**Kick-off: trailed two-row vineyard sprayer**

Contractors and large estates ask us for a tractor-drawn sprayer that treats both faces of two vine rows in one pass. They drive every second alley and want few refills. We plan 40 machines a year.

**Vineyard.** Rows stand 2.4 to 2.8 m apart. Leaf walls are 0.5 m thick and reach from 0.6 to 1.5 m above the ground; posts end at 1.7 m. Side slopes reach 15%, and summer air 35 °C. Drivers do clip posts, so whatever reaches over or past the rows must give way backward and return by itself.

**Work.** At 6 km/h in 2.5 m rows it applies no more than 100 litres a hectare, in drops fine enough to reach the undersides of leaves. It carries 2,000 litres of mix, 200 litres of rinse water and 15 litres for washing hands. The driver must be able to stir and rinse without spraying.

**Road and shed.** No more than 2.55 m wide and 3.0 m high, changed over from the seat. Laden mass is at most 3,500 kg, with at most 1,000 kg on the hitch.

**Tractor side, fixed.**
- Power shaft: 540 rpm, 1 3/8 inch, six splines
- Hitch: for a 50 mm eye to ISO 5692, 380 mm above the ground
- Oil: 180 bar, 30 L/min, half-inch couplers
- Supply: 12 V, fused at 25 A
- Lights: seven-pin socket, ISO 1724
- Trailer brake: ISO 5676

**Our shop.** We are farm-machinery builders, working mainly in welded steel. Our oven for hollow plastic ware takes nothing longer than about 1.5 m, and 40 machines a year will not pay for large dedicated tools.

---

**What two rows at 6 km/h ask for**

Two 2.5 m rows at 100 m/min make 500 m² a minute. I choose 28 outlets of 0.16 L/min: 4.5 L/min, or 90 L/ha. One fill then lasts about 22 ha.

So little liquid covers a leaf wall only as very fine drops. Hydraulic nozzles with a large fan would need wide ducts along the boom, and a fan at 0.05 bar moves air at only about 90 m/s. I take compressed air instead. At 0.6 bar it leaves 6 mm throats at about 280 m/s and tears the liquid apart. A ring electrode at 1.2 kV charges the drops, so that they wrap round leaves. I expect about 40 microns, still to be tested.

**Four columns over the vines**

Each row stands between two columns of seven nozzles. The outer columns slide from 1,800 to 2,327 mm off centre, the inner ones from 423 to 787. At both 2.4 and 2.8 m spacing, every nozzle tip can stand 320 mm from the leaves.

With the boom down, the outer nozzles span 650 to 1,464 mm above the ground. The inner columns hang from a bar 80 mm higher and are set that much lower. That bar lies 520 mm behind the main truss, because the hose loops reach 300 mm inboard and would catch the cooler's air duct as the boom rises.

The boom is 4.8 m wide and must fold. Folded upward, an arm would reach 1,950 + 1,630 = 3,580 mm, over the 3.0 m limit. Folded rearward, it would stick out some 0.8 m behind the lights. So the arms fold forward, beside the tank.

**The shaft goes through the tank**

The blower needs about 13 kW. The tractor's oil gives 18 MPa × 0.5 L/s = 9 kW before losses, so a hydraulic motor is out. The power shaft drives the pump, then runs rearward through a tunnel in the tank to the blower. The tank can then sit directly on the rails, with its top at 1,410 mm. A sump under the tunnel joins its two sides.

The axle stands 1,055 mm behind the tank's middle. Under the middle, it would let boom, masts and blower lift the eye when the tank is empty. The price is nose weight: 2,000 × 1,055/3,690 = 570 kg from the mix, 135 kg from the rinse water and roughly 100 kg from the machine.

The two rails are 120 × 60 × 5 tube in S355. They see about 12 kN m between eye and axle. With 48 cm³ each, that is 125 MPa at rest and 250 MPa in a 2 g bounce, against a yield of 355. Fatigue at their welds isn't shown, and has to be worked out before release.

**From 540 to 4,640 rpm**

The blower takes 13,000/56.5 = 230 N m at the power shaft. The pump, at 106 L/min and 50 bar, takes 156. Together that is about 390 N m, under a 500 N m slip clutch.

One spur pair of 172 and 20 teeth, module 1.5, gives 8.6 to 1. If the whole 500 N m reached the wheel, its teeth would carry 500/0.129 = 3.9 kN over a 40 mm face. That is roughly 200 MPa at the pinion's roots, or 300 with the notch; case-hardened 16MnCr5 bears some 850 there. Both halves of the A356 case come from one sand-casting pattern with 2 degrees of draft.

The bought three-lobe blower has an electromagnetic clutch, so the pump can stir or rinse with the air off. Its air is cooled, then shared among four hoses by a rotomoulded HDPE box with flaps. A lobe blower must never be shut in, so a linkage opens a bypass as the flaps close.

**Lifting, folding and yielding**

Two sleeves with PA12 bushes slide on 50 mm square masts. Two 32 mm cylinders at 80 bar push with 12.8 kN; the boom weighs about 2 kN by estimate.

A 40 mm cylinder folds each arm, with 7,540 N on its rod side. Its lever is 76 mm with the arm open and 62 mm with it folded, so it gives at least 470 N m. An arm taken at 50 kg, centred 1.2 m out on a 15% slope, needs 88 N m. For the road the boom rises 300 mm, folds, and comes down into forked rests that lock the arms. An arm folded too low would stop outside its fork and not be locked for the road. So an inductive end switch in the head of each lift cylinder keeps the fold valves dead until the boom is within 10 mm of fully up.

Behind the fold pin stands a second pin, about which the arm can swing back 60 degrees. A 2,500 N gas spring on a 69 mm lever holds it with 173 N m, or 135 N at the outer column. The outer columns also hinge at their clamps, where a 3,500 N strut holds 242 N m, about 170 N at the foot. Both springs return damped to 50 mm/s.

**Making forty a year**

Frame, masts and boom are sawn tube and laser-cut plate, welded, then painted or powder-coated. The columns' steel tubes and knee plates, clamps and extension bars are zinc-plated. Most of the boom is 40 × 40 × 2 tube, to keep the moving mass low.

The main tank is too long for our oven, so a tank moulder supplies it in HDPE. We mould the rinse and hand-wash tanks ourselves; the longer is 1,200 mm.

Nozzle bodies and tips are turned from acetal, which insulates the electrode. The hoods number 1,120 a year, enough for a small injection mould; they have 2.5 mm walls and 2 degrees of draft. Manifolds are sawn PVC tube with routed saddles cemented on. Flaps and guide bushes are printed in PA12 and need no tool.

Pump, cardan shafts, blower, cooler, braked stub axles, wheels, cylinders, valves and hopper are bought.

**Hoses and wires that cross moving joints**

Two air hoses arch to the inner columns, and two follow the arms across the hinges. The bypass hose hangs in a rearward bight that the boom takes up as it rises. Liquid and supply lines are tied to the air hoses. An earth wire bonds each column to the frame, and a chain earths that. One sealed controller feeds everything electrical but the road lights: 260 W, or 22 A at 12 V.

**Building it and getting back in**

The centre bearing, rear cardan shaft and air box go on the chassis first. Then come the main tank, front shaft, pump and small tanks, followed by masts, gearbox, blower and cooler. The centre frame is lowered over the masts, and arms, columns and hoses come last.

With the cooler, the air filter and the shield's middle plate off, the blower comes out rearward between the masts. Once the air box's inlet elbow and its hose are off too, the gearbox leaves to the right, with tank and masts in place. Nozzle tips unscrew without disturbing a wire, because a spring pin feeds the electrode.

**Check against the brief**

- **Rows of 2.4 to 2.8 m:** met on level ground, but at 2.4 m with only 118 mm a side for steering. In the alley the machine reaches 832 mm from centre, at the bypass hose; the leaves begin at 950. On a 15% side slope it leans 0.15 × 1,500 = 225 mm at the top of the leaves, so it must run at least 107 mm uphill of the middle; whether it can hold that line is to be tested.
- **Leaf wall from 0.6 to 1.5 m:** the nozzles span it to within 50 mm at each end. Coverage is to be tested, above all at the knee, where the nozzle gap is 179 mm.
- **Posts of 1.7 m:** met; the lowest hinge pin ends at 1,888 mm.
- **Dose:** met, 90 L/ha. Drop size and reach to leaf undersides are to be tested.
- **Tank volumes:** met, with 5% of room above the mix; the rinse tank holds about 210 litres and the hand-wash tank 15.5.
- **Stirring and rinsing without spraying:** met; with the section valves shut and the blower's clutch open, the pump still feeds two agitators and the rinse head.
- **Road size:** met. It is about 2.0 m wide and 2.48 m high. With the inner columns at their widest and highest settings and their knees bent, it is at most about 2.3 m wide and 2.63 m high.
- **Change-over from the seat:** met, but for one hazard. The lift's end switches stop a fold with the boom down. The driver must still fold each arm fully before lowering it, as nothing stops a half-folded arm from coming down outside its fork. That stays open: the fold cylinders need end switches that block lowering until each arm is fully open or folded.
- **Laden mass:** about 3.1 to 3.2 t by estimate; to be weighed.
- **Hitch load:** about 0.8 t by estimate; to be weighed.
- **15% slope:** met for folding. It would tip about a line from one tyre to the eye, and a quarter of the weight is on the eye. That leaves 525 × 0.75 = 390 mm against a centre of mass near 1 m, so the limit at rest is about 40% by estimate; to be tested with a part-filled tank.
- **Yielding to posts:** provided on arms and outer columns, with forces to be tested. The inner columns stay within the alley and have rigid clamps, so one that is steered into a post will not yield. Hinged clamps for them have yet to be worked out.
- **35 °C:** missed. The cooler leaves the air an estimated 26 to 36 K over ambient, and a switch opens the blower clutch at 65 °C to protect the PVC. Above about 30 °C it may trip, so hot days mean spraying early. Before release the cooler needs a larger core that leaves the air less than 65 − 35 = 30 K over ambient; its size is to be worked out and tested at 35 °C, and it adds weight behind the axle. The model still has the smaller core.
- **Tractor connections:** met. The eye stands at 380 mm, the supply gives 22 of its 25 A, the valve block takes 210 bar against 180, and splines, couplers and plugs are those listed.

One more limit: the stop buttons cut valves, fans and blower clutch, but only the tractor can stop the power shaft.

design.py (build123d, millimetres) builds the pieces and their assembly, and ends with product, the parts list, where each made piece names the folder of its shop programs. Part 1 of 6:

FILE: design.py
"""Trailed two-row vineyard sprayer with a folding over-the-row boom and four electrostatic nozzle columns.

X points right, Y forward and Z up. The ground is Z = 0 and the boom's truss lies in Y = 0.
"""
import functools
import math
from collections import defaultdict

from build123d import *


# ---------------------------------------------------------------- sizes
# Hollow sections to EN 10219: width, height, wall. Angles: leg, leg, wall. Round tubes: diameter, wall.
# Sections that go into one another are precision tubes to EN 10305-5 with the inside seam scarfed, which keeps 0.1 of play at the limits.
SQ30, SQ35, SQ40, SQ50 = (30, 30, 2), (35, 35, 3), (40, 40, 2), (50, 50, 4)
SLEEVE_TUBE, GUIDE_TUBE, LIGHT_ARM_TUBE = (35, 35, 2), (70, 70, 3), (40, 60, 3)
RAIL_TUBE, CROSS_TUBE, AXLE_TUBE, DRAWBAR_TUBE = (60, 120, 5), (60, 120, 4), (80, 80, 4), (100, 100, 5)
BEARER_ANGLE, VALVE_ANGLE = (60, 60, 6), (50, 50, 5)
CLEAR = {3: 3.4, 4: 4.5, 5: 5.5, 6: 6.6, 8: 9, 10: 11, 12: 13.5, 16: 17.5}  # clearance holes, ISO 273
WELD_NUT_H = 6.4
LEAD_IN, TUBE_PLUG = 0.8, (3, 10)  # chamfer of a bore; head and shank of a tube's plug
ACCESS = {6: 11, 8: 14, 10: 25}  # holes that pass a cap screw's head, or a nut in its socket

# Chassis
DECK, RAIL_X, RAIL_REAR, RAIL_FRONT = 550, 300, -330, 3950
CROSS_Y = (440, 690, 1950, 2950, 3590, 3920)
BLOWER_Y, GEAR_Y, BEARING_Y = CROSS_Y[:3]
AXLE_Y, TRACK, TYRE_D, TYRE_W, RIM_D = 950, 1050, 780, 264, 389  # tyre 10.0/75-15.3
HUB_PCD, HUB_PILOT, HUB_STUDS, WHEEL_DISC_T = 205, 160, 6, 8  # six M18 studs
AXLE_LENGTH, AXLE_Z = 800, TYRE_D / 2
DRAWBAR_REAR, DRAWBAR_FRONT, DRAWBAR_Z = 2900, 4480, DECK - RAIL_TUBE[1] - DRAWBAR_TUBE[1] / 2
EYE_FLANGE, EYE_T, EYE_BOLTS, EYE_BORE = 200, 20, 150, 50  # towing eye to ISO 5692
JOCKEY_Y, JOCKEY_X, JOCKEY_D, JOCKEY_BOLTS, JOCKEY_LIFT = 4200, 240, 260, (100, 160), 200  # the power shaft swings 25 degrees in a turn, and has 40 to the leg
JOCKEY_BRACKET_L = 90
DRUM_D, BRAKE_PORTS, HANDBRAKE_X, HANDBRAKE_PIVOT, HANDBRAKE_THROW = 310, (85, 125), 190, 45, 35
BEARER_LENGTH = 310
HOOP, HOOP_ROD, HOOP_BEND, LINE_X, LINE_Z, EARTH_AT = (80, 36), 8, 16, 232, 415, (0, BEARING_Y)
PARK_X, PARK_Z, PARK_T, PARK_HOLES = -190, 840, 6, {"oil": ((-55, -35), (-15, -35)), "supply": (45, -35), "light": (45, 30), "brake": (-35, 30)}
CAB_BOX, CAB_BOX_UP = (170, 120, 50), 145
COUPLER_D, PLUG_D, GROMMET, GROMMET_LIP = 20, 36, 6, 2
FILTER_Y, FILTER_Z, FILTER_BOLTS = 3865, 660, 70
HOPPER_D, HOPPER_OUT, HOPPER_RIM, HOPPER_TAPS = 280, 152, 370, (0, 40, 80)

# Tanks: 2000 litres of spray with 5% of room above it, 200 of rinse water, 15 to wash hands
TANK_W, TANK_L, TANK_REAR, TANK_TOP, TANK_WALL = 1240, 2450, 780, 1410, 10
SHOULDER_R, END_R, BILGE_R, CREASE_R = 380, 100, 40, 25
RIB_Y, RIB_W, RIB_DEPTH = tuple(1170 + 310 * k for k in range(7)), 56, 20
TUNNEL_R, TUNNEL_TOP, TUNNEL_LEAN, ARCH_R, ARCH_X = 75, 822, 12, 430, 375
LID_Y, LID_D, LID_SCREWS_D, LID_SCREWS, LID_SEAT_D = RIB_Y[4], 400, 432, 8, 470
SUMP, SUMP_ROOF, PORT_D, PORT_BOSS, PORT_L = (500, 240, 110), 40, 42, (66, 8), 52
SUCTION_TAIL, PRESSURE_TAIL, BRANCH_TAIL = 32, 25, 13  # the bores of the hoses
AGITATOR_X, AGITATOR_Y, DRAIN_STEM, DRAIN_REACH = 420, 3120, 56, 540
STRAP_Y, STRAP_W, STRAP_T, STRAP_END, STRAP_BOLT = RIB_Y[1::2], 40, 2, 50, (10, 130, 40)
TANK_STOP_L, TANK_PAD, TANK_PAD_X, RINSE_STOP_X, RINSE_STOP_H, RINSE_BUFFER_Z, PEG_CAP_T = 900, (240, 70, 10), 320, 295, 110, 80, 3
RINSE_T, RINSE_OUTLET, RINSE_TIE_D, RINSE_TIES = 260, (480, -40), 70, ((0, 560), (-300, 520), (300, 520), (-350, 230), (350, 230))
HAND, HAND_AT, HAND_R, HAND_NECK, HAND_TAP = (320, 160, 360), (-435, 655), 50, 14, (-110, 50)
HAND_STRAP_W, HAND_STRAP_Y = 26, 695
SMALL_WALL, NECK_D, NECK_H, NECK_BORE, TAP_BORE = 6, 66, 25, 48, 20
CAP_VENTS, CAP_VENT_D, CAP_VENT_Z, CAP_WELL_D, CAP_WELL_TOP = 4, 6, 6.5, 20, 11  # the cap lets in air as fast as the pump draws rinse water

# Drive line: 540 rpm at the power shaft, 4640 rpm at the blower
FAN_Z, MODULE, WHEEL_TEETH, PINION_TEETH, BACKLASH = 900, 1.5, 172, 20, 0.1
CENTRES = MODULE * (WHEEL_TEETH + PINION_TEETH) / 2
SHAFT_Z, GEAR_FACE, PINION_FACE = FAN_Z - CENTRES, 40, 48
GEAR_BORE, GEAR_HOLES_R, GEAR_HOLE_D, GEAR_HOLES = 38, 92, 24, 6
GEAR_SHRINK = 0.06  # H7/u6: at its least, 0.035, friction alone carries 1000 N m, twice what the slip clutch passes
CASE_R, CASE_DEPTH, CASE_WALL, CASE_FLANGE, CASE_BOSS, CASE_DRAFT = (135, 45), PINION_FACE / 2, 7, 10, 52, 2
CASE_BOLT_OUT, CASE_RIM_OUT, BOSS_D, PLUG_BOSS_D, PLUG_BOSS_H = 23, 36, (96, 74), 32, 38
CRADLE_ANGLES, CRADLE_T, DOWEL_ANGLES, DOWEL_D = (-4, -46, -90, -134, -176), 10, (20, 160), 8
GATE_FLAT = CASE_R[0] + CASE_RIM_OUT - 1.5
PLUG_AT = ((0, -110), (85, -50), (-70, 60), (70, 60))  # drain, oil level, filler, speed sensor
INPUT_BEARING, FAN_BEARING = (35, 72, 17), (25, 52, 15)  # ball bearings 6207 and 6205
SEAT_PLAY, END_FLOAT, SEAL_PRESS = 0.01, 0.3, 0.3  # the outer rings slide in H7 seats; a seal's rubber case is so much over its bore
INPUT_SEAL, FAN_SEAL = (32, 52, 7), (24, 40, 7)  # lip seals to DIN 3760
INPUT_END, FAN_SHOULDER, FAN_END, HUB_BORE = 125, 62, 94, 20
GEAR_KEY, YOKE_KEY, HUB_KEY = (10, 8, 36, 5), (10, 8, 50, 5), (6, 6, 25, 3.5)  # DIN 6885: width, height, length, depth in the shaft
GEAR_KEY_Z, YOKE_KEY_Z, HUB_KEY_Z, YOKE_DEPTH = -0.5, 95, 78, 60
PUMP_Y, PUMP_BOLTS, PUMP_SHAFT, PUMP_PLATE_T, PUMP_NOSE, GUARD_GRIP = 3755, (340, 190), 175, 10, (90, 112), 11
BEARING_BOLTS = (150, 90)
SPLINE_D, SPLINE_ROOT, SPLINE_W, SPLINE_L, PTO_LENGTH = 34.9, 28, 8.6, 60, 900  # 1 3/8 in, six splines, ISO 500
SLIP_TORQUE, SLIP_CLUTCH_D, WIDE_ANGLE_D, PTO_JOINTS, PTO_GUARD_D = 500, 150, 140, (160, 770), 176  # N m; the wide-angle joint lies over the towing eye

# Blower and cooler
AIR_BAR, RELIEF_BAR = 0.6, 0.7  # 600 m3 an hour leave the 28 throats at 280 m/s, for 13 kW
PLATE_D, PLATE_T, PLATE_FOOT, PLATE_BOLT_Z = 980, 3, 580, (620, 1215)
HATCH_W, HATCH_LAP, HATCH_SCREW_X, HATCH_SCREW_Z = 540, 20, 220, (760, 1000, 1240)  # the seams lie beside the masts
AIR_FILTER_D, AIR_FILTER_L, AIR_FILTER_GAP, AIR_FILTER_GRIP = 180, 130, 2, 30
LOBE_R, LOBE_CENTRES, LOBE_ENDS, BELL_D, SILENCER_D = 72, 90, (-165, 95), 120, 140
BLOWER_FOOT_Z, BLOWER_BOLTS = 720, (190, 190)
DUCT_D, DUCT_BORE, DUCT_AT, DUCT_L, RETURN_AT, RETURN_HOLE = 76, 64, (-155, -262), 50, (410, 60), 100
COOLER, COOLER_AT, COOLER_BOLTS, COOLER_OUTLET_X, COOLER_OUTLET_Z = (576, 90, 330), (85, -195, 590), 300, 240, 370
COOLER_FAN_D, COOLER_FAN_X, COOLER_FAN_Z, COOLER_FAN_SCREWS = 172, 138, 160, 134
CUT_OUT_C, CUT_OUT_Z, CUT_OUT_L = 65, 290, 34  # the hoses cool the air 5 K more, so the manifolds stay within 60 C

# Air compensator
SHELF_Z, SHELF_T, SHELF_X, SHELF_Y, SHELF_POST_Y, STOP_BUTTON_AT = 1090, 5, (-720, 320), (435, TANK_REAR - 20), (460, 740), (-685, 640)
BOX_Y, BOX_L, BOX_WALL, BOX_INLET, BOX_FLANGE, BOX_BOLTS, BOX_PLATE_T = 590, 260, 10, 150, (204, 12), 130, 10
BOX_SECTION = ((115, 25), (100, 85), (130, 150), (35, 205))  # floor, waist, eave, ridge
SPIGOT, SPIGOT_L, SPIGOT_IN, SPIGOT_TILT, SPIGOT_PITCH, FLAP_UP = (50, 3), 110, 12, 30, 80, 42
SPINDLE_D, SPINDLE_L, SPINDLE_FLAT, SPINDLE_FLAT_L, SPINDLE_PIN_Z, SPINDLE_HOLE = 10, 297, 3.5, 11, 279, 10.1
SPIGOT_COLLAR, SPIGOT_GROOVE, SPIGOT_GROOVES_Z, SPINDLE_SEAL, SPINDLE_SEAL_X, FLAP_PIN_D = (63, 28), (48, 3), (97, 103), (10, 16, 4), 26, 3
CRANK_R, CRANK_T, CRANK_ANGLE, COUPLER_T, ACTUATOR_SCREWS = 35, 5, 225, 3, 84
ELBOW, ELBOW_L, ELBOW_FLANGE_T = (DUCT_D, 2), 70, 4

# Masts and lift
MAST_Y, MAST_TOP, PAD_T, FOOT_T, FOOT_Y, FOOT_BOLTS_Y = 230, 2430, 15, 10, (-150, 330), (-125, 120, 300)
MAST_FOOT = DECK + PAD_T + FOOT_T
BRACE_FOOT_Y, BRACE_LEAN, TIE_Z, TIE = -65, 32, 2410, (18, 5)
CRUSH_TUBE, CRUSH_HOLE = (16, 2.5), 16.25
GUIDE_Z, GUIDE_BUSH_L, GUIDE_FLANGE, GUIDE_SCREW_IN, GUIDE_PLAY = (1760, 2090), 40, 6, 20, (1.2, 0.8)
GUIDE_ROOM = 0.6  # of a bush in the raw bore of its sleeve
LIFT_X, LIFT_EYES_Z, LIFT_STROKE = 360, (1530, 2460), 300
LUG_T, LUG_REACH, LUG_GAP, PIN_D, SMALL_PIN_D, END_PLAY = 8, 35, 22, 16, 12, 0.8
LIFT_BORE, FOLD_BORE, ROD_D, OIL_BAR, LOWERING_BAR = 32, 40, 20, 80, 10  # bores and pressures
VALVE_RAIL_Z, VALVE_RAIL_L, VALVE_BOLT_Z, GAUGE_X, BANK_BOLTS, BANK_PORT_X, SECTION_H = 1640, 800, 1612, 372, 300, 190, 78
PANEL_Z, PANEL_T, CONTROL_Z, OIL_BLOCK_X, OIL_BLOCK_BOLTS = (1590, 1700), 3, 1668, -160, 130
CONTROL, CONTROL_X, CONTROL_WALL, CONTROL_LID, CONTROL_BOLTS = (240, 140, 88), 110, 4, 12, 264
BOARD, BOARD_HOLES, BOARD_LIFT, GLAND_PITCH, GLAND_Z, SOCKET_Y, SOCKET_H = (200, 110, 1.6), (190, 100), 10, 32, (46, 70), (40, 18), 10
GLAND_ROWS = (("oil valves", "valve bank", "flaps", "blower", "level", "antenna"), ("supply", "cab", "stop", "fans", "left columns", "right columns"))
REST_Z, REST_STRUT_Z, REST_PLAY, REST_TINE = 1330, (1360, 1530), 6, (50, 80)
REST_IN = 15  # the post stands inboard of the folded arm, clear of the column's guards at every setting

# Centre frame
CHORD_Z, TOP_CHORD_Z, TRUSS_END, FRAME_X = 1950, 2160, 850, 690
FRAME_Y, FRAME_TOP_Z = MAST_Y + GUIDE_TUBE[1] / 2 + SQ40[1] / 2, 2190
PORTAL_X, PORTAL_Z, PORTAL_BRACE = (290, 520), 2460, 148
REAR_BAR_Y, REAR_BAR_Z, REAR_BAR_END = -520, 2030, 860
INNER_STOP_X = 365  # pins keep the inner columns' feet outside the light arms at every height and knee setting
JUNCTION, JUNCTION_Z, JUNCTION_SCREWS, VENT_X, VENT_REACH = (90, 64, 34), 1905, 40, -480, 320

# Arm hinges: the fold pin stands ahead of the truss, the swing-back pin behind it
FOLD_AT, SWING_AT, FOLD, SWING = (770, 45), (930, -45), 90, 60
HINGE_PIN_D, HINGE_PIN_L, KNUCKLE, BUSH_D, BUSH_L, BUSH_FLANGE, KNUCKLE_PLAY = 20, 305, (32, 5), 23, 25, 1.5, 1.5
HINGE_JOURNAL = HINGE_PIN_D - 0.05  # with its zinc the pin is 20 f7, as the wrapped bushes ask
EAR_T, EAR_W, EAR_R, FLAG_T, FLAG_REACH = 8, 100, 26, 5, 34
LINK_T, LINK_R, LEVER_R, LEVER_ANGLE, FOLD_CYLINDER_Z, TAIL_PLATE_Z = LUG_T, 27, 100, 45, 2000, 2124
PEG_X, PEG_D, PEG_L, DAMPER_R, DAMPER_Z, DAMPER_EYE, SPRING_L = 870, 20, 52, 80, 2098, 16, 270
SPRING_STROKE, SPRING_RESERVE, END_STOP_R = 100, 10, 55  # the gas springs keep a reserve at both stops
SPRING_SPEED = 50  # mm a second outward, so that arm and drop come back gently on their stops

# Arms
ARM_ROOT, ARM_END, ARM_POST_X, ARM_KNEE_X, ARM_SLOPE = 855, 1745, 1185, 1290, 31
BAR_END, BAR_L, BAR_BOLTS_X, JOINER_X, JOINER_L, CLAMP_W = 2400, 1100, (1390, 1610), 1250, 130, 16

# Cross clamps
OUTER_X, INNER_X, SLIDER_L, SLIDER_BOLTS, SLEEVE_L, SLEEVE_BOLTS = 2215, 470, 110, 84, 160, 90
STOP_PIN_D, STOP_PIN_L, STOP_PIN_IN = 6, 46, 15
BREAK_Z, BREAK_R, BREAKAWAY, CHEEK_T, BUFFER_T = 55, 80, 60, 5, 3  # the outer drops' breakaway hinge

# Nozzle columns; heights count from the bar that carries them, X toward the vines
HANGER_Z, HANGER_STOPS_Z, SPINE_Z = (-975, 235), (-355, 215), (-1340, -1066)
UPPER_NOZZLES = tuple(-485 - 142 * k for k in range(4))
LOWER_NOZZLES = tuple(-1090 - 105 * k for k in range(3))
UPPER_SCREWS, LOWER_SCREWS = UPPER_NOZZLES[::2], LOWER_NOZZLES[1:]
MANIFOLD, MANIFOLD_BACK, UPPER_MANIFOLD_Z, LOWER_MANIFOLD_Z = (50, 3), 55, (-958, -350), (-1350, -1046)
STUB, STUB_HOLE, STUB_L, STUB_IN, UPPER_STUB_Z, LOWER_STUB_Z, CAP_DEPTH = (32, 2), 32.25, 70, 14, -860, -1130, 22
STUB_SADDLE_T = 40
UPPER_VALVES, LOWER_VALVES, COLUMN_CLAMP_Z = (-560, -815), (-1163, -1248), -392
SADDLE_T, SADDLE_R, SADDLE_NOSE, PORT_BORE = 30, 32, 50, 16
NOZZLE_THREAD, TIP_THREAD, NOZZLE_PITCH, NOZZLE_BORE, THROAT, NOZZLE_STEM, NOZZLE_HEAD = 20, 24, 1.5, 12, 6, 25, 36
NOZZLE_X = {"thread": 30, "stem": 62, "head": 106, "air": 112, "feed": 122, "hood": 134, "face": 154, "chamber": 163, "electrode": 172, "tip": 180}
AIR_HOLE_D, AIR_HOLES_D, AIR_HOLE_ANGLES = 4.5, 14, (60, 120, 240, 300)
ELECTRODE_D, ELECTRODE_BORE, ELECTRODE_FLANGE, ELECTRODE_L, HV_LEAD_D = 12, 9.5, (20, 1.5), 4, 2
CONTACT_D, CONTACT_PRESS, CONTACT_R, CONTACT_SUNK, TERMINAL_THREAD, TERMINAL_END = 2.5, 0.1, 8, 3, 4, 36
SPOT_D, SPOT_R, FEED_THREAD, FEED_TAIL, FEED_END, FEED_PASSAGE = 10, 17, (5, 8), 4, 32, 3
JET_THREAD, JET_GRIP, JET_BORE, JET_ORIFICE, JET_HEX = 5, 10, 2, (0.5, 4.5), (8, 3.5)  # 0.16 L/min at 2 bar: 90 L/ha at 6 km/h
JET_SEAL, JET_SEAL_SEAT = (4, 1.5), (6.4, 2.15)  # the O-ring is squeezed 20%
JET_SEAL_LEAD = (7.1, 1)  # the seat's mouth and the length of its lead-in, to ISO 3601-2
RELIEF, NOZZLE_NUT = (2.3, 3), (26, 6)  # thread relief to DIN 76: so much under the thread, so wide
HOOD_D, HOOD_L, HOOD_WALL, HOOD_BOSS = 64, 32, 2.5, 6
KNEE_Z, KNEE_X, KNEE_T, KNEE_RANGE = -1020, 45, 8, (-10, 20)
STRIP_W, STRIP_END, STRIP_SCREW_X, UPPER_STRIPS, LOWER_STRIPS = 30, 228, (143, 205), (-630, -925), (-1155, -1265)
SHIELD_X, SHIELD_T, SHIELD_R, UPPER_SHIELD_Z, LOWER_SHIELD_Z = (110, 270), 5, 25, (-975, -430), (-1370, -1060)
LARGE_WASHER = (8.4, 24, 2)
CHARGER, CHARGER_Z, CHARGER_SCREWS, CHARGER_TAILS, TAIL = (62, 28, 360), -705, 290, (20, 52), (12, 16)

# Hoses and cables, by their outsides
AIR_D, OUTER_AIR_D, JUMPER_D, SPRAY_D, JET_LINE_D, OIL_D, LEAD_D, CONDUIT_D, TIE_D = 63, 56, 38, 16, 6, 12, 6, 12, 4
SUCTION_D, PRESSURE_D, BRANCH_D = SUCTION_TAIL + 8, PRESSURE_TAIL + 8, BRANCH_TAIL + 7

# Light bar; the lamps take the seven-pin plug of ISO 1724
LIGHT_BAR, LIGHT_BAR_Y, LIGHT_T, LIGHT_BOLT_IN, LIGHT_ARM_FRONT = (1160, 150, 45), -705, 3, 27, -300
LIGHT_TOP = DECK + LIGHT_ARM_TUBE[1] + LIGHT_T
NUMBER_PANEL, NUMBER_SCREWS = (556, 150, 2), (500, 100)
LAMP, LAMP_X, LAMP_DOWN, LAMP_SCREWS, LAMP_BOSS, LENS_SCREWS = (100, 96, 48), 355, 84, 56, (18, 10), 72
TRIANGLE, TRIANGLE_T, TRIANGLE_X, TRIANGLE_DOWN, TRIANGLE_SCREWS = 150, 6, 498, 96, (-10, 52)

# Sizes that follow from those above
HALF, TANK_FRONT, TANK_H = SQ40[0] / 2, TANK_REAR + TANK_L, TANK_TOP - DECK
JOCKEY_FACE = DRAWBAR_TUBE[0] / 2 + JOCKEY_BRACKET_L + PAD_T
TANK_STOP_Y = TANK_FRONT + TANK_PAD[2] + CROSS_TUBE[0] / 2
RINSE, RINSE_R = (TANK_W - 2 * RIB_DEPTH, RINSE_T, TANK_H - RIB_DEPTH), SHOULDER_R - RIB_DEPTH
RINSE_Y = TANK_STOP_Y + (CROSS_TUBE[0] + RINSE_T) / 2 + BUFFER_T
RINSE_STRAP_Y, RINSE_STOP_Y = RINSE_Y + 70, RINSE_Y + RINSE_T / 2 + BUFFER_T + HALF
STRAP_BOLT_X, HAND_BOLT_X = (w / 2 + STRAP_T + STRAP_BOLT[0] / 2 for w in (RINSE[0], HAND[0]))
TRUSS_GAP = TOP_CHORD_Z - CHORD_Z - SQ40[1]
KNUCKLE_Z = (CHORD_Z - HALF + BUSH_FLANGE, TOP_CHORD_Z + HALF - BUSH_FLANGE - KNUCKLE_PLAY)
EAR_Z = (CHORD_Z - HALF - EAR_T / 2, TOP_CHORD_Z + HALF + EAR_T / 2)
MAST_FRONT, MAST_BACK = MAST_Y + SQ50[1] / 2, MAST_Y - SQ50[1] / 2
PLATE_FRONT = MAST_FRONT + PLATE_T
REST_X = FOLD_AT[0] + FOLD_AT[1]
REST_POST_X = REST_X - REST_IN
REST_REACH = REST_POST_X - SQ50[0] / 2 - RAIL_X
REST_Y, REST_TOP = MAST_FRONT + REST_REACH, CHORD_Z - HALF - TUBE_PLUG[0]
BAR_OFF = (SQ40[0] - SQ35[0]) / 2 - SQ40[2]
LUG_GRIP = LUG_GAP + 2 * LUG_T
SWING_LUG_GRIP = SLEEVE_TUBE[0] + 2 * CHEEK_T
CHEEK_GRIP = SWING_LUG_GRIP + 1 + 2 * CHEEK_T
OUT, FORE, UP = Vector(1, 0, 0), Vector(0, 1, 0), Vector(0, 0, 1)
IN, AFT, DOWN = -OUT, -FORE, -UP


def sin(degrees):
    return math.sin(math.radians(degrees))


def cos(degrees):
    return math.cos(math.radians(degrees))


def tan(degrees):
    return math.tan(math.radians(degrees))


def polar(r, degrees, about=(0, 0)):
    return about[0] + r * cos(degrees), about[1] + r * sin(degrees)


def pair(spacing):
    return -spacing / 2, spacing / 2


def grid(spacings):
    return [(x, y) for x in pair(spacings[0]) for y in pair(spacings[1])]


def ring(diameter, count, first=0):
    return [polar(diameter / 2, first + 360 * k / count) for k in range(count)]


def span(ends):
    return ends[1] - ends[0]


def middle(ends):
    return (ends[0] + ends[1]) / 2


def less(a, b):
    return a[0] - b[0], a[1] - b[1]


SUMP_Z = DECK - SUMP[2]
PORTS = {"suction": (Vector(-110, LID_Y + SUMP[1] / 2, SUMP_Z + 60), FORE), "drain": (Vector(60, LID_Y, SUMP_Z), DOWN), "level": (Vector(-60, LID_Y, SUMP_Z), DOWN),
         "return": (Vector(-450, 1750, DECK), DOWN), "hopper": (Vector(150, middle(RIB_Y[5:]), TANK_TOP), UP), "rinse": (Vector(0, middle(RIB_Y[2:4]), TANK_TOP), UP)}
LEVER_AT = polar(LEVER_R, LEVER_ANGLE, FOLD_AT)
ANCHOR_AT = (RAIL_X, MAST_Y - GUIDE_TUBE[1] / 2 - LUG_REACH)
FOLD_OPEN = math.dist(ANCHOR_AT, LEVER_AT)
FOLD_STROKE = FOLD_OPEN - math.dist(ANCHOR_AT, polar(LEVER_R, LEVER_ANGLE + FOLD, FOLD_AT))
DAMPER_ARM_AT = polar(DAMPER_R, SWING / 2 - 90, SWING_AT)
DAMPER_LINK_AT = (DAMPER_ARM_AT[0] - SPRING_L, DAMPER_ARM_AT[1])
PEG_AT = (PEG_X, -HALF - PEG_D / 2)
END_PEG_AT = polar(END_STOP_R, -SWING, polar(PEG_AT[1] - SWING_AT[1], 90 - SWING, SWING_AT))
STRUT_TOP = polar(BREAK_R, BREAKAWAY / 2, (0, BREAK_Z))
STRUT_FOOT = (STRUT_TOP[0], STRUT_TOP[1] - SPRING_L)
SWING_LUG_R = (18, 14)
LUG_FLANK = -BREAKAWAY / 2 - math.degrees(math.acos(-span(SWING_LUG_R) / BREAK_R))
END_PIN_AT = polar(END_STOP_R, LUG_FLANK + 90, polar(SWING_LUG_R[0] + SMALL_PIN_D / 2, LUG_FLANK, (0, BREAK_Z)))
SPIGOT_FOOT = tuple(middle(ends) for ends in zip(*BOX_SECTION[2:]))
OUTLETS = {"right": (SPIGOT_FOOT, 90 - SPIGOT_TILT), "left": ((-SPIGOT_FOOT[0], SPIGOT_FOOT[1]), 90 + SPIGOT_TILT), "bypass": ((-BOX_SECTION[1][0], BOX_SECTION[1][1]), 180)}
SPINDLES = {name: polar(FLAP_UP, angle, foot) for name, (foot, angle) in OUTLETS.items()}
CASE_SHOULDER = math.degrees(math.asin((CASE_R[0] - CASE_R[1]) / CENTRES))
CRADLE_BOLTS = [polar(CASE_R[0] + CASE_BOLT_OUT, a) for a in CRADLE_ANGLES]
CASE_BOLTS = ([polar(CASE_R[0] + CASE_BOLT_OUT, a) for a in (CASE_SHOULDER, 180 - CASE_SHOULDER)]
              + [polar(CASE_R[1] + CASE_BOLT_OUT, a, (0, CENTRES)) for a in (CASE_SHOULDER, 90, 180 - CASE_SHOULDER)])
CASE_DOWELS = [polar(CASE_R[0] + CASE_BOLT_OUT, a) for a in DOWEL_ANGLES]

# ---------------------------------------------------------------- the list of pieces
S235, S355, STAINLESS, ACETAL = "mild steel S235", "structural steel S355", "stainless steel 304", "acetal (POM)"
BLACK, GREY, ZINC = "#1d1d20 paint", "#9a9ca3 paint", "zinc steel"
GREEN, DARK, SLATE, PALE, RED = "#27a452 plastic", "#222224 plastic", "#2c2e34 plastic", "#e6e3d8 plastic", "#d8262c plastic"
PIECES = {}


def name_of(make):
    return make.__name__.removeprefix("make_").replace("_", " ").capitalize()


def made(material, finish, **more):
    """Lists a piece that the shop makes."""
    def enter(make):
        PIECES[name_of(make)] = {"folder": make.__name__.removeprefix("make_"), "material": material, "finish": finish, **more}
        return functools.cache(make)
    return enter


def bought(what, material, finish, grams, **more):
    """Lists a unit that is bought."""
    def enter(make):
        PIECES[name_of(make)] = {"bought": what, "material": material, "finish": finish, "grams": grams, **more}
        return functools.cache(make)
    return enter


PITCH = {3: 0.5, 4: 0.7, 5: 0.8, 6: 1, 8: 1.25, 10: 1.5, 12: 1.75, 16: 2}


def thread(d, start, end, male=False, pitch=None):
    return {"male": male, "d": d, "pitch": pitch or PITCH[d], "from": list(start), "to": list(end)}


# ---------------------------------------------------------------- features, used inside BuildPart
def rod(d, start, end, mode=Mode.ADD):
    start, end = Vector(start), Vector(end)
    with Locations(Plane(start, z_dir=end - start)):
        Cylinder(d / 2, (end - start).length, align=(Align.CENTER, Align.CENTER, Align.MIN), mode=mode)


def bore(d, start, end):
    rod(d, start, end, Mode.SUBTRACT)


def lead_in(d, mouth, inward, size=LEAD_IN):
    """Chamfers the mouth of a bore."""
    with Locations(Plane(mouth, z_dir=inward)):
        Cone(d / 2 + size, d / 2 - size, 2 * size, align=(Align.CENTER, Align.CENTER, Align.MIN), mode=Mode.SUBTRACT)


def cross_holes(d, heights, way, reach=100, near_wall=False):
    """Holes across a bar that lies along Z."""
    for z in heights:
        bore(d, UP * z + way * reach, UP * z - way * (0 if near_wall else reach))


def screw_holes(size, heights, way):
    """A screw bears on the inside of the tube's wall toward way; its head passes the wall opposite."""
    cross_holes(CLEAR[size], heights, way, near_wall=True)
    cross_holes(ACCESS[size], heights, -way, near_wall=True)


def block(xs, ys, zs, r=0, mode=Mode.ADD):
    with BuildSketch(Plane.XY.offset(zs[0])) as face:
        with Locations((middle(xs), middle(ys))):
            RectangleRounded(span(xs), span(ys), r) if r else Rectangle(span(xs), span(ys))
    extrude(face.sketch, amount=span(zs), mode=mode)


def hexagon(flats, zs, mode=Mode.ADD):
    with BuildSketch(Plane.XY.offset(zs[0])) as face:
        RegularPolygon(flats / 2, 6, major_radius=False)
    extrude(face.sketch, amount=span(zs), mode=mode)


def turned(points, mode=Mode.ADD):
    """Revolves an outline of (diameter, z) or (diameter, z, fillet) about Z."""
    with BuildSketch(Plane.XZ) as face:
        Polygon(*[(p[0] / 2, p[1]) for p in points], align=None)
        for d, z, r in (p for p in points if len(p) > 2):
            fillet(face.vertices().sort_by_distance((d / 2, z, 0))[0], r)
    revolve(face.sketch, Axis.Z, mode=mode)


def pipe(section, zs):
    d, wall = section
    turned([(d - 2 * wall, zs[0]), (d, zs[0]), (d, zs[1]), (d - 2 * wall, zs[1])])


def tube(section, length, start=0, end=0):
    """A sawn hollow section along Z; start and end are its mitres."""
    w, h, wall = section
    with BuildSketch(Plane.XY.offset(-w)) as face:
        RectangleRounded(w, h, 2 * wall)
        RectangleRounded(w - 2 * wall, h - 2 * wall, wall, mode=Mode.SUBTRACT)
    extrude(face.sketch, amount=length + 2 * w)
    split(bisect_by=Plane((0, 0, 0), z_dir=(-sin(start), 0, cos(start))), keep=Keep.TOP)
    split(bisect_by=Plane((0, 0, length), z_dir=(-sin(end), 0, cos(end))), keep=Keep.BOTTOM)


def angle_bar(section, length):
    w, h, wall = section
    block((0, w), (0, wall), (0, length))
    block((0, wall), (0, h), (0, length))


def lobes(*circles):
    """In a sketch: circles (x, y, r), each joined to the next by their common tangents."""
    for x, y, r in circles:
        with Locations((x, y)):
            Circle(r)
    for (xa, ya, ra), (xb, yb, rb) in zip(circles, circles[1:]):
        heading = math.degrees(math.atan2(yb - ya, xb - xa))
        spread = math.degrees(math.acos((ra - rb) / math.hypot(xb - xa, yb - ya)))
        Polygon(polar(ra, heading - spread, (xa, ya)), polar(rb, heading - spread, (xb, yb)),
                polar(rb, heading + spread, (xb, yb)), polar(ra, heading + spread, (xa, ya)), align=None)


def panel(xs, ys, r=0, mode=Mode.ADD):
    """In a sketch: a rectangle between limits."""
    with Locations((middle(xs), middle(ys))):
        RectangleRounded(span(xs), span(ys), r, mode=mode) if r else Rectangle(span(xs), span(ys), mode=mode)


def holes(d, points):
    """In a sketch: round holes."""
    with Locations(*points):
        Circle(d / 2, mode=Mode.SUBTRACT)


def band(path, t):
    """The section of a bent strip. path: its middle line, as (x, y) at the ends and (x, y, inner radius) at each bend."""
    points = [Vector(p[0], p[1]) for p in path]
    ways = [(b - a).normalized() for a, b in zip(points, points[1:])]
    normals = [UP.cross(w) for w in ways]
    corners = list(zip([normals[0], *normals], [*normals, normals[-1]]))
    sides = [[p + (a + b) * (s * t / 2 / (1 + a.dot(b))) for p, (a, b) in zip(points, corners)] for s in (-1, 1)]
    with BuildSketch() as face:
        Polygon(*sides[0], *reversed(sides[1]), align=None)
        for k in range(1, len(path) - 1):
            inner = int(ways[k - 1].cross(ways[k]).Z > 0)
            fillet(face.vertices().sort_by_distance(sides[inner][k])[0], path[k][2])
            fillet(face.vertices().sort_by_distance(sides[1 - inner][k])[0], path[k][2] + t)
    return face.sketch


def creases(solid):
    """The edges at which a solid's faces meet at an angle."""
    faces = defaultdict(list)
    for face in solid.faces():
        for edge in face.edges():
            faces[edge].append(face)
    return [e for e, f in faces.items() if len(f) == 2 and f[0].normal_at(e @ 0.5).dot(f[1].normal_at(e @ 0.5)) < 0.999]


# ---------------------------------------------------------------- standard fasteners
# Screws that go into a tapped hole have a locking patch, which also seals their thread
FLATS = {4: 7, 5: 8, 6: 10, 8: 13, 10: 16, 12: 18, 16: 24}
HEX_HEAD = {6: 4, 8: 5.3, 10: 6.4, 12: 7.5, 16: 10}
CAP_HEAD = {3: 5.5, 4: 7, 5: 8.5, 6: 10, 8: 13}
ROUND_HEAD = {"Button screw": {5: (9.5, 2.75), 6: (10.5, 3.3), 8: (14, 4.4), 10: (17.5, 5.5)}, "Pan screw": {3: (5.6, 2.4), 4: (8, 3.1), 5: (9.5, 3.7)},
              "Tapping screw": {3.9: (7.4, 3.2)}}
NUT_HEIGHT = {4: (3.2, 5), 5: (4.7, 6.2), 6: (5.2, 7), 8: (6.8, 9.2), 10: (8.4, 11.4)}
WASHER = {8: (8.4, 16, 1.6), 12: (13, 24, 2.5)}
CLIP = {9: (18.5, 1.1), 12: (23, 1.3)}
NORMS = {"Bolt": "ISO4017", "Cap screw": "ISO4762", "Button screw": "ISO7380", "Pan screw": "ISO7045", "Tapping screw": "TAPPING", "Lock nut": "ISO10511",
         "Jam nut": "ISO4035", "Clinch stud": "STUD", "Washer": "ISO7089", "Insert": "INSERT", "E-clip": "DIN6799", "Dowel": "ISO2338"}


def sizes_of(name):
    kind, _, size = name.rpartition(" ")
    return kind, *(float(v) for v in f"{size.removeprefix('M')}x0".split("x")[:2])


@functools.cache
def make_standard(name):
    """A standard part by its name, such as "Bolt M8x16"."""
    kind, d, length = sizes_of(name)
    with BuildPart() as part:
        if kind == "Lock nut":
            hexagon(FLATS[d], (0, NUT_HEIGHT[d][0]))
            rod(0.93 * FLATS[d], (0, 0, 0), (0, 0, NUT_HEIGHT[d][1]))
            bore(d, (0, 0, 0), (0, 0, 2 * d))
        elif kind == "Jam nut":
            hexagon(FLATS[d], (0, d / 2))
            bore(d, (0, 0, 0), (0, 0, d))
        elif kind == "Clinch stud":
            turned([(0, 0), (d, 0), (d, length - 0.6), (d - 1.2, length), (0, length)])
        elif kind == "Washer":
            pipe((WASHER[d][1], (WASHER[d][1] - WASHER[d][0]) / 2), (0, WASHER[d][2]))
        elif kind == "Insert":
            pipe((d + 1, 0.5), (-length, 0))
        elif kind == "E-clip":
            pipe((CLIP[d][0], (CLIP[d][0] - d) / 2), (0, CLIP[d][1]))
            block((0, d * 2), pair(0.85 * d), (0, 2), mode=Mode.SUBTRACT)
        elif kind == "Dowel":
            turned([(0, 0), (d - 1.6, 0), (d, 0.8), (d, length - 0.8), (d - 1.6, length), (0, length)])
        else:
            rod(d, (0, 0, -length), (0, 0, 0))
            if kind == "Bolt":
                hexagon(FLATS[d], (0, HEX_HEAD[d]))
            elif kind == "Cap screw":
                rod(CAP_HEAD[d], (0, 0, 0), (0, 0, d))
                hexagon(0.8 * d, (d / 2, d), Mode.SUBTRACT)
            else:
                across, high = ROUND_HEAD[kind][d]
                turned([(0, 0), (across, 0), (across, 0.25 * high), (0.8 * across, 0.7 * high), (0.5 * across, high), (0, high)])
                hexagon(0.6 * d, (0.4 * high, high), Mode.SUBTRACT)
    return part.part


# ---------------------------------------------------------------- chassis
@made(S355, BLACK)
def make_rail():
    with BuildPart() as part:
        tube(RAIL_TUBE, RAIL_FRONT - RAIL_REAR)
    return part.part


@made(S355, BLACK)
def make_rear_member():
    with BuildPart() as part:
        tube(CROSS_TUBE, 2 * RAIL_X + RAIL_TUBE[0])
    return part.part


@made(S355, BLACK)
def make_cross_member():
    with BuildPart() as part:
        tube(CROSS_TUBE, 2 * RAIL_X - RAIL_TUBE[0])
    return part.part


@made(S355, BLACK)
def make_axle_tube():
    with BuildPart() as part:
        tube(AXLE_TUBE, AXLE_LENGTH)
    return part.part


@made(S355, BLACK)
def make_drawbar():
    with BuildPart() as part:
        tube(DRAWBAR_TUBE, DRAWBAR_FRONT - DRAWBAR_REAR)
    return part.part


@made(S235, BLACK)
def make_tank_bearer():
    """Carries the tank's floor outside the rail, and takes a strap's bolt."""
    z = STRAP_BOLT_X - RAIL_X - RAIL_TUBE[0] / 2
    with BuildPart() as part:
        angle_bar(BEARER_ANGLE, BEARER_LENGTH)
        bore(CLEAR[10], (BEARER_ANGLE[0] / 2, 0, z), (BEARER_ANGLE[0] / 2, BEARER_ANGLE[2], z))
        bore(CLEAR[10], (0, BEARER_ANGLE[0] / 2, z), (BEARER_ANGLE[2], BEARER_ANGLE[0] / 2, z))
    return part.part


@made(S355, BLACK)
def make_tank_stop():
    """It lies across the rails, and takes the main tank's push in braking; the tank is free to grow toward the rear."""
    with BuildPart() as part:
        tube(CROSS_TUBE, TANK_STOP_L)
    return part.part


@made("rubber EPDM", "black rubber")
def make_tank_pad():
    with BuildPart() as part:
        with BuildSketch():
            RectangleRounded(*TANK_PAD[:2], 8)
        extrude(amount=TANK_PAD[2] / 2, both=True)
    return part.part


@made(S355, BLACK)
def make_rinse_stop():
    with BuildPart() as part:
        tube(SQ40, RINSE_STOP_H)
    return part.part


@made(S235, BLACK)
def make_mast_pad():
    with BuildPart() as part:
        with BuildSketch():
            panel(pair(RAIL_TUBE[0]), FOOT_Y, 8)
            holes(12, [(0, y) for y in FOOT_BOLTS_Y])
        extrude(amount=PAD_T / 2, both=True)
    return part.part


@made(S235, BLACK)
def make_eye_plate():
    with BuildPart() as part:
        with BuildSketch():
            RectangleRounded(EYE_FLANGE, EYE_FLANGE, 20)
            holes(16, grid((EYE_BOLTS, EYE_BOLTS)))
        extrude(amount=EYE_T / 2, both=True)
    return part.part


@made(S355, BLACK)
def make_jockey_bracket():
    """It holds the jockey leg out of the power shaft's sweep."""
    with BuildPart() as part:
        tube(DRAWBAR_TUBE, JOCKEY_BRACKET_L)
    return part.part


@made(S235, BLACK)
def make_jockey_plate():
    with BuildPart() as part:
        with BuildSketch():
            RectangleRounded(JOCKEY_BOLTS[0] + 40, JOCKEY_BOLTS[1] + 40, 12)
            holes(12, grid(JOCKEY_BOLTS))
        extrude(amount=PAD_T / 2, both=True)
    return part.part


@made(S235, BLACK)
def make_pump_plate():
    with BuildPart() as part:
        with BuildSketch():
            RectangleRounded(PUMP_BOLTS[0] + 60, span(CROSS_Y[-2:]) + 20, 12)
            RectangleRounded(PUMP_BOLTS[0] - 100, PUMP_BOLTS[1] - 30, 30, mode=Mode.SUBTRACT)
            holes(10, grid(PUMP_BOLTS))
        extrude(amount=PUMP_PLATE_T / 2, both=True)
    return part.part


def seat_plate(bolts):
    with BuildSketch() as face:
        RectangleRounded(bolts[0] + 30, bolts[1] + 30, 12)
        holes(10, grid(bolts))
    extrude(face.sketch, amount=PUMP_PLATE_T / 2, both=True)


@made(S235, BLACK)
def make_bearing_plate():
    with BuildPart() as part:
        seat_plate(BEARING_BOLTS)
    return part.part


@made(S355, BLACK)
def make_blower_post():
    with BuildPart() as part:
        tube(CROSS_TUBE, BLOWER_FOOT_Z - PUMP_PLATE_T - DECK)
    return part.part


@made(S235, BLACK)
def make_blower_plate():
    # The shims that bring the blower to the gearbox's height are not drawn
    with BuildPart() as part:
        seat_plate(BLOWER_BOLTS)
    return part.part


@made(S235, BLACK)
def make_gearbox_cradle():
    """Its origin lies on the power shaft. The gearbox is bolted to its rear face."""
    with BuildPart() as part:
        with BuildSketch():
            panel(pair(2 * (CASE_R[0] + CASE_RIM_OUT + 5)), (DECK - SHAFT_Z, 10), 5)
            Circle(CASE_R[0] + CASE_WALL + 4, mode=Mode.SUBTRACT)
            holes(8, CRADLE_BOLTS)
        extrude(amount=CRADLE_T / 2, both=True)
    return part.part


@made(S235, BLACK)
def make_shelf_post():
    with BuildPart() as part:
        tube(SQ30, SHELF_Z - DECK)
    return part.part


@made(S235, BLACK)
def make_shelf():
    """Carries the compensator, the hand-wash tank and the stop button."""
    with BuildPart() as part:
        with BuildSketch() as face:
            panel(SHELF_X, SHELF_Y)
            panel((SHELF_X[0], -RAIL_X - 40), (SHELF_Y[0], HAND_AT[1] - HAND[1] / 2 - 30), mode=Mode.SUBTRACT)
            fillet(face.vertices(), 15)
            holes(BOX_INLET, [(0, BOX_Y)])
            holes(CLEAR[6], [(x, BOX_Y + y) for x, y in grid((BOX_BOLTS, BOX_BOLTS))])
            holes(CLEAR[10], [(HAND_AT[0] + x, HAND_STRAP_Y) for x in pair(2 * HAND_BOLT_X)])
            holes(22.3, [STOP_BUTTON_AT])
        extrude(amount=SHELF_T / 2, both=True)
    return part.part


@made(S235, BLACK)
def make_cooler_stand():
    with BuildPart() as part:
        tube(SQ40, COOLER_AT[0] + COOLER[0] / 2 + RAIL_X + RAIL_TUBE[0] / 2)
        screw_holes(8, [COOLER_AT[0] + x + RAIL_X + RAIL_TUBE[0] / 2 for x in pair(COOLER_BOLTS)], OUT)
    return part.part


@made(S235, BLACK)
def make_light_arm():
    with BuildPart() as part:
        tube(LIGHT_ARM_TUBE, LIGHT_ARM_FRONT - LIGHT_BAR_Y - 3 * LIGHT_T)
        screw_holes(10, [LIGHT_BOLT_IN - 3 * LIGHT_T], AFT)
    return part.part


@made(S235, BLACK)
def make_park_plate():
    """Holds the cab box, the plugs and the oil couplers while they are off the tractor."""
    with BuildPart() as part:
        with BuildSketch() as face:
            panel(pair(CAB_BOX[0]), (-70, CAB_BOX_UP + CAB_BOX[1] / 2))
            panel((-40, 40), (DECK - 90 - PARK_Z, 0))
            fillet(face.vertices(), 12)
            holes(COUPLER_D + GROMMET, [*PARK_HOLES["oil"], PARK_HOLES["brake"]])
            holes(PLUG_D + GROMMET, [PARK_HOLES["supply"], PARK_HOLES["light"]])
        extrude(amount=PARK_T / 2, both=True)
    return part.part


@made(S235, BLACK)
def make_filter_plate():
    """One each carries the suction filter, the hopper and the handbrake."""
    with BuildPart() as part:
        with BuildSketch():
            panel(pair(FILTER_BOLTS + 40), (DECK - 90 - FILTER_Z, 25), 12)
            holes(8, [(x, 0) for x in pair(FILTER_BOLTS)])
        extrude(amount=EAR_T / 2, both=True)
    return part.part


HOOP_HALF, HOOP_DEEP = (HOOP[0] + HOOP_ROD) / 2, HOOP[1] + HOOP_ROD / 2


@made(S235, BLACK)
def make_line_hoop():
    """It carries the hoses and cables under a cross member."""
    with BuildPart() as part:
        with BuildLine():
            FilletPolyline((-HOOP_HALF, 0, 0), (-HOOP_HALF, 0, HOOP_DEEP), (HOOP_HALF, 0, HOOP_DEEP), (HOOP_HALF, 0, 0), radius=HOOP_BEND)
        with BuildSketch(Plane((-HOOP_HALF, 0, 0))):
            Circle(HOOP_ROD / 2)
        sweep()
    return part.part


@bought("weld stud ISO 13918 M6x16", S235, "steel", 4, threads=[thread(6, (0, 0, 0), (0, 0, 16), True)])
def make_weld_stud():
    with BuildPart() as part:
        turned([(0, 0), (6, 0), (6, 15.4), (4.8, 16), (0, 16)])
    return part.part

# ---------------------------------------------------------------- running gear and hitch
STUB_AXLE = "braked stub axle 70 mm square, drum 300 x 60 with wheel cylinder and cable lever, two taper roller bearings with seal and cap, 6 studs M18x1.5 on 205"
JOCKEY = f"jockey wheel 260 mm, self-locking screw lift of {JOCKEY_LIFT} mm, 1300 kg"
HANDBRAKE = "ratchet handbrake lever with balance bar for two cables"
HUB_OUT = TRACK / 2 - AXLE_LENGTH / 2


@bought(STUB_AXLE, S355, BLACK, 11500)
def make_stub_axle():
    with BuildPart() as part:
        block(pair(70), pair(70), (-130, 0), 8)
        block(pair(AXLE_TUBE[0]), pair(AXLE_TUBE[1]), (0, 24), 8)
        turned([(0, 24), (DRUM_D + 6, 24), (DRUM_D + 6, 30), (68, 30), (68, 60), (55, 60), (55, 165), (64, 165), (64, 180), (0, 180)])
        for x in BRAKE_PORTS:
            rod(18, (x, 0, 0), (x, 0, 24))
    return part.part


@bought(STUB_AXLE, "ductile iron", BLACK, 13000,
        threads=[thread(18, (x, y, HUB_OUT + 4), (x, y, HUB_OUT + 36), True, 1.5) for x, y in ring(HUB_PCD, HUB_STUDS)])
def make_wheel_hub():
    with BuildPart() as part:
        turned([(55.1, 60.2), (110, 60.2), (120, HUB_OUT - 14), (250, HUB_OUT - 14), (250, HUB_OUT), (HUB_PILOT - 0.4, HUB_OUT), (HUB_PILOT - 0.4, HUB_OUT + 10),
                (100, HUB_OUT + 14), (90, 195, 10), (0, 195), (0, 184), (68, 184), (68, 164.8), (55.1, 164.8)])
        turned([(DRUM_D - 10, 32), (DRUM_D, 32), (DRUM_D, HUB_OUT - 12, 8), (100, HUB_OUT - 12), (100, HUB_OUT - 20), (DRUM_D - 10, HUB_OUT - 20)])
        for x, y in ring(HUB_PCD, HUB_STUDS):
            rod(18, (x, y, HUB_OUT), (x, y, HUB_OUT + 36))
    return part.part


@bought("wheel 10.0/75-15.3, 14 ply, on rim 9.00x15.3", S235, "#b9b9b4 paint", 13000)
def make_rim():
    half = 114
    with BuildPart() as part:
        outside = [(349, 20), (RIM_D, 56), (RIM_D, half), (RIM_D + 36, half), (RIM_D + 36, half + 8)]
        inside = [(RIM_D - 8, half + 4), (RIM_D - 8, 60), (341, 23)]
        turned(outside + inside + [(d, -z) for d, z in reversed(outside + inside)])
        turned([(HUB_PILOT, 0), (270, 0), (325, 12), (343, 12), (343, 20), (323, 20), (268, WHEEL_DISC_T), (HUB_PILOT, WHEEL_DISC_T)])
        for x, y in ring(HUB_PCD, HUB_STUDS):
            bore(21, (x, y, 0), (x, y, WHEEL_DISC_T))
    return part.part


@bought("wheel 10.0/75-15.3, 14 ply, on rim 9.00x15.3", "rubber NR", "black rubber", 17000)
def make_tyre():
    side = [(RIM_D, 92), (RIM_D, 114), (RIM_D + 50, 114), (570, TYRE_W / 2, 150), (TYRE_D - 20, 112, 35), (TYRE_D, 40, 200)]
    inside = [(TYRE_D - 56, 92, 30), (570, TYRE_W / 2 - 14, 120)]
    with BuildPart() as part:
        turned(side + [(d, -z, *r) for d, z, *r in reversed(side)] + [(d, -z, *r) for d, z, *r in reversed(inside)] + inside)
        for z in (-72, -24, 24, 72):
            turned([(TYRE_D - 28, z - 4), (TYRE_D + 4, z - 7), (TYRE_D + 4, z + 7), (TYRE_D - 28, z + 4)], Mode.SUBTRACT)
    return part.part


@bought("wheel nut M18x1.5", "steel C45", ZINC, 55, threads=[thread(18, (0, 0, 0), (0, 0, 18), pitch=1.5)])
def make_wheel_nut():
    with BuildPart() as part:
        hexagon(24, (0, 18))
        rod(29, (0, 0, 0), (0, 0, 3))
        bore(18, (0, 0, 0), (0, 0, 18))
    return part.part


@bought("flanged towing eye, 50 mm bore, ISO 5692", "alloy steel 42CrMo4", BLACK, 7000)
def make_towing_eye():
    with BuildPart() as part:
        block(pair(EYE_FLANGE - 10), pair(EYE_FLANGE - 10), (0, 16), 20)
        turned([(0, 16), (90, 16), (50, 50), (36, 105), (0, 105)])
        with Locations(Plane((0, 0, 140), z_dir=FORE)):
            Torus(EYE_BORE / 2 + 16, 16)
        for x, y in grid((EYE_BOLTS, EYE_BOLTS)):
            bore(CLEAR[16], (x, y, 0), (x, y, 16))
    return part.part


JOCKEY_FORK_TOP, JOCKEY_COLLAR = 148, (494, 510)


@bought(JOCKEY, S235, ZINC, 6500)
def make_jockey_leg():
    """Its origin lies on the wheel's axle."""
    face, high = JOCKEY_FACE - JOCKEY_X, DRAWBAR_Z - JOCKEY_D / 2
    mouth, roof = JOCKEY_FORK_TOP + JOCKEY_LIFT + 12, JOCKEY_COLLAR[1] + JOCKEY_LIFT
    with BuildPart() as part:
        block((face, face + 8), pair(JOCKEY_BOLTS[0] + 34), (high - JOCKEY_BOLTS[1] / 2 - 17, mouth + 110))
        block((face, -32), pair(24), (mouth, mouth + 110))
        turned([(58.2, mouth), (70, mouth), (70, roof + 20), (18, roof + 30), (18, roof + 60), (0, roof + 60), (0, roof), (62.2, roof),
                (62.2, JOCKEY_COLLAR[0]), (58.2, JOCKEY_COLLAR[0])])
        rod(14, (0, 0, roof + 51), (130, 0, roof + 51))
        rod(24, (130, 0, roof + 42), (130, 0, roof + 120))
        for y, z in grid(JOCKEY_BOLTS):
            bore(CLEAR[12], (face, y, high + z), (face + 8, y, high + z))
    return part.part


@bought(JOCKEY, S235, ZINC, 4000)
def make_jockey_fork():
    with BuildPart() as part:
        turned([(0, JOCKEY_FORK_TOP), (58, JOCKEY_FORK_TOP), (58, JOCKEY_COLLAR[0]), (62, JOCKEY_COLLAR[0]), (62, JOCKEY_COLLAR[1]), (0, JOCKEY_COLLAR[1])])
        block(pair(104), pair(60), (-22, JOCKEY_FORK_TOP))
        block(pair(88), pair(60), (-22, JOCKEY_FORK_TOP - 8), mode=Mode.SUBTRACT)
        rod(20, (-58, 0, 0), (58, 0, 0))
    return part.part


@bought(JOCKEY, "rubber NR", "black rubber", 3000)
def make_jockey_wheel():
    with BuildPart() as part:
        turned([(20.1, -43.5), (44, -43.5), (50, -10), (150, -10), (160, -38), (JOCKEY_D, -38, 22), (JOCKEY_D, 38, 22), (160, 38), (150, 10), (50, 10), (44, 43.5), (20.1, 43.5)])
    return part.part


@bought(HANDBRAKE, S235, ZINC, 900)
def make_handbrake():
    """Z points away from its bracket, and Y up."""
    pivot = (0, HANDBRAKE_PIVOT)
    pins = [polar(17, a + side, polar(70, 90 + a, pivot)) for a, side in ((0, 0), (HANDBRAKE_THROW, 180))]
    with BuildPart() as part:
        with BuildSketch():
            panel(pair(FILTER_BOLTS + 30), pair(36), 6)
            lobes((*pivot, 34), *[(*at, 12) for at in pins], (*pivot, 34))
            Polygon(pivot, *pins, align=None)
            holes(CLEAR[8], [(x, 0) for x in pair(FILTER_BOLTS)])
        extrude(amount=8)
        block(pair(36), (-60, 14), (0, 26), 4)
        for at in pins:
            rod(10, (*at, 8), (*at, 20))
        for d, zs in ((24, (8, 10)), (12, (10, 20.2)), (24, (20.2, 24))):
            rod(d, (*pivot, zs[0]), (*pivot, zs[1]))
    return part.part


@bought(HANDBRAKE, S235, BLACK, 700)
def make_handbrake_lever():
    with BuildPart() as part:
        with BuildSketch(Plane.XY.offset(10.1)):
            panel(pair(24), (0, 180))
            Circle(20)
            holes(12.1, [(0, 0)])
        extrude(amount=10)
        rod(28, (0, 170, 15), (0, 280, 15))
        rod(12, (0, 280, 15), (0, 292, 15))
    return part.part


# ---------------------------------------------------------------- light bar
LIGHT_PATH = [(LIGHT_BAR[2], -LIGHT_T / 2), (LIGHT_T / 2, -LIGHT_T / 2, LIGHT_T), (LIGHT_T / 2, LIGHT_T / 2 - LIGHT_BAR[1], LIGHT_T), (LIGHT_BAR[2], LIGHT_T / 2 - LIGHT_BAR[1])]
LAMP_UNIT = "rear lamp 12 V: tail 5 W, stop 21 W, indicator 21 W"


@made(S235, "#bdb4a4 paint")
def make_light_bar():
    """A channel along Z; X runs forward from its rear face and Y up from its top."""
    with BuildPart() as part:
        extrude(band(LIGHT_PATH, LIGHT_T), amount=LIGHT_BAR[0] / 2, both=True)
        web = [(CLEAR[4], -TRIANGLE_DOWN + up, TRIANGLE_X) for up in TRIANGLE_SCREWS] + [(CLEAR[5], -LAMP_DOWN + up, LAMP_X) for up in pair(LAMP_SCREWS)]
        web += [(CLEAR[5], -LIGHT_BAR[1] / 2 + up, NUMBER_SCREWS[0] / 2) for up in pair(NUMBER_SCREWS[1])] + [(LAMP_BOSS[0] + 2, -LAMP_DOWN, LAMP_X)]
        for side in (-1, 1):
            for d, y, z in web:
                bore(d, (0, y, side * z), (LIGHT_T, y, side * z))
            bore(CLEAR[10], (LIGHT_BOLT_IN, 0, side * RAIL_X), (LIGHT_BOLT_IN, -LIGHT_T, side * RAIL_X))
    return part.part


@made("aluminium 5052-H32", "aluminium")
def make_number_panel():
    with BuildPart() as part:
        with BuildSketch():
            RectangleRounded(*NUMBER_PANEL[:2], 4)
            holes(CLEAR[5], grid(NUMBER_SCREWS))
        extrude(amount=NUMBER_PANEL[2] / 2, both=True)
    return part.part


@bought(LAMP_UNIT, "acrylic", "#d42a14 plastic", 190,
        threads=[thread(5, (0, y, 0), (0, y, 10)) for y in pair(LAMP_SCREWS)] + [thread(3, (0, y, LAMP[2]), (0, y, LAMP[2] - 12)) for y in pair(LENS_SCREWS)])
def make_rear_lamp():
    with BuildPart() as part:
        block(pair(LAMP[0]), pair(LAMP[1]), (0, LAMP[2]), 10)
        fillet(part.edges().group_by(Axis.Z)[-1], 6)
        block((10, LAMP[0]), pair(LAMP[1]), (16, LAMP[2]), mode=Mode.SUBTRACT)
        rod(LAMP_BOSS[0], (0, 0, 0), (0, 0, -LAMP_BOSS[1]))  # its cable gland
        for y in pair(LAMP_SCREWS):
            bore(5, (0, y, 0), (0, y, 12))
        for y in pair(LENS_SCREWS):
            bore(3, (0, y, LAMP[2]), (0, y, LAMP[2] - 12))
    return part.part


@bought(LAMP_UNIT, "acrylic", "#f08a14 plastic", 30)
def make_indicator_lens():
    with BuildPart() as part:
        block(pair(LAMP[0]), pair(LAMP[1]), (16, LAMP[2]), 10)
        fillet(part.edges().group_by(Axis.Z)[-1], 6)
        block((-LAMP[0], 10), pair(LAMP[1]), (16, LAMP[2]), mode=Mode.SUBTRACT)
    return part.part


@bought("reflector triangle 150 mm, class IIIA", "acrylic", RED, 60)
def make_reflector():
    with BuildPart() as part:
        with BuildSketch() as face:
            RegularPolygon(TRIANGLE / math.sqrt(3), 3, rotation=90)
            fillet(face.vertices(), 3)
            holes(CLEAR[4], [(0, y) for y in TRIANGLE_SCREWS])
        extrude(amount=TRIANGLE_T)
    return part.part


# ---------------------------------------------------------------- tanks
def tunnel_section(grow):
    """In a sketch: the way for the shaft; Y = 0 is the tank's floor."""
    centre, r = TUNNEL_TOP - TUNNEL_R - DECK, TUNNEL_R + grow
    lobes((0, centre, r), (0, centre - 400, r + 400 * sin(TUNNEL_LEAN)))


def tank_section(inset, floor, y):
    """The tank's outline so far inside its skin, standing across it at y."""
    with BuildSketch(Plane.XZ.offset(-y)) as face:
        panel(pair(TANK_W - 2 * inset), (floor, TANK_H - inset))
        fillet(face.vertices().group_by(Axis.Y)[-1], SHOULDER_R - inset)
    return face.sketch


@functools.cache
def wheel_arch(grow):
    with BuildPart() as part:
        rod(2 * (ARCH_R + grow), (ARCH_X - grow, AXLE_Y, AXLE_Z - DECK), (TANK_W, AXLE_Y, AXLE_Z - DECK))
        fillet(part.faces().sort_by(Axis.X)[0].edges(), BILGE_R + grow)
    return part.part


@functools.cache
def tank_rib(inset):
    """A groove up the sides and over the top, which stiffens them."""
    start, width = -RIB_W / 2 - inset, RIB_W + 2 * inset
    with BuildPart() as part:
        extrude(tank_section(-RIB_DEPTH, -TANK_WALL, start), amount=width, dir=FORE)
        extrude(tank_section(RIB_DEPTH + inset, -TANK_WALL, start), amount=width, dir=FORE, mode=Mode.SUBTRACT)
    return part.part


@functools.cache
def tank_sump(inset):
    """It passes under the shaft's tunnel, and so joins the tank's two sides."""
    with BuildPart() as part:
        block(pair(SUMP[0] - 2 * inset), [LID_Y + y for y in pair(SUMP[1] - 2 * inset)], (inset - SUMP[2], SUMP_ROOF - inset))
        fillet(part.edges(), CREASE_R - inset)
    return part.part


@functools.cache
def tank_body(inset):
    """Z = 0 is its floor, and Y counts from the boom."""
    with BuildPart() as part:
        extrude(tank_section(inset, inset, TANK_REAR + inset), amount=TANK_L - 2 * inset, dir=FORE)
        for end in (0, -1):
            fillet([e for e in part.faces().sort_by(Axis.Y)[end].edges() if e.center().Z > inset + 1], END_R - inset)
        fillet(part.faces().sort_by(Axis.Z)[0].edges(), BILGE_R - inset)
        with BuildSketch(Plane.XZ):
            tunnel_section(inset)
        extrude(amount=-2 * TANK_FRONT, mode=Mode.SUBTRACT)
        add(wheel_arch(inset), mode=Mode.SUBTRACT)
        fillet(creases(part.part), CREASE_R - inset)
        split(bisect_by=Plane.YZ, keep=Keep.TOP)
        mirror(about=Plane.YZ)
        with Locations([(0, y, 0) for y in RIB_Y]):
            add(tank_rib(inset), mode=Mode.SUBTRACT)
        rod(LID_SEAT_D - 2 * inset, (0, LID_Y, TANK_H - 2 * RIB_DEPTH), (0, LID_Y, TANK_H - inset))
        add(tank_sump(inset))
    return part.part
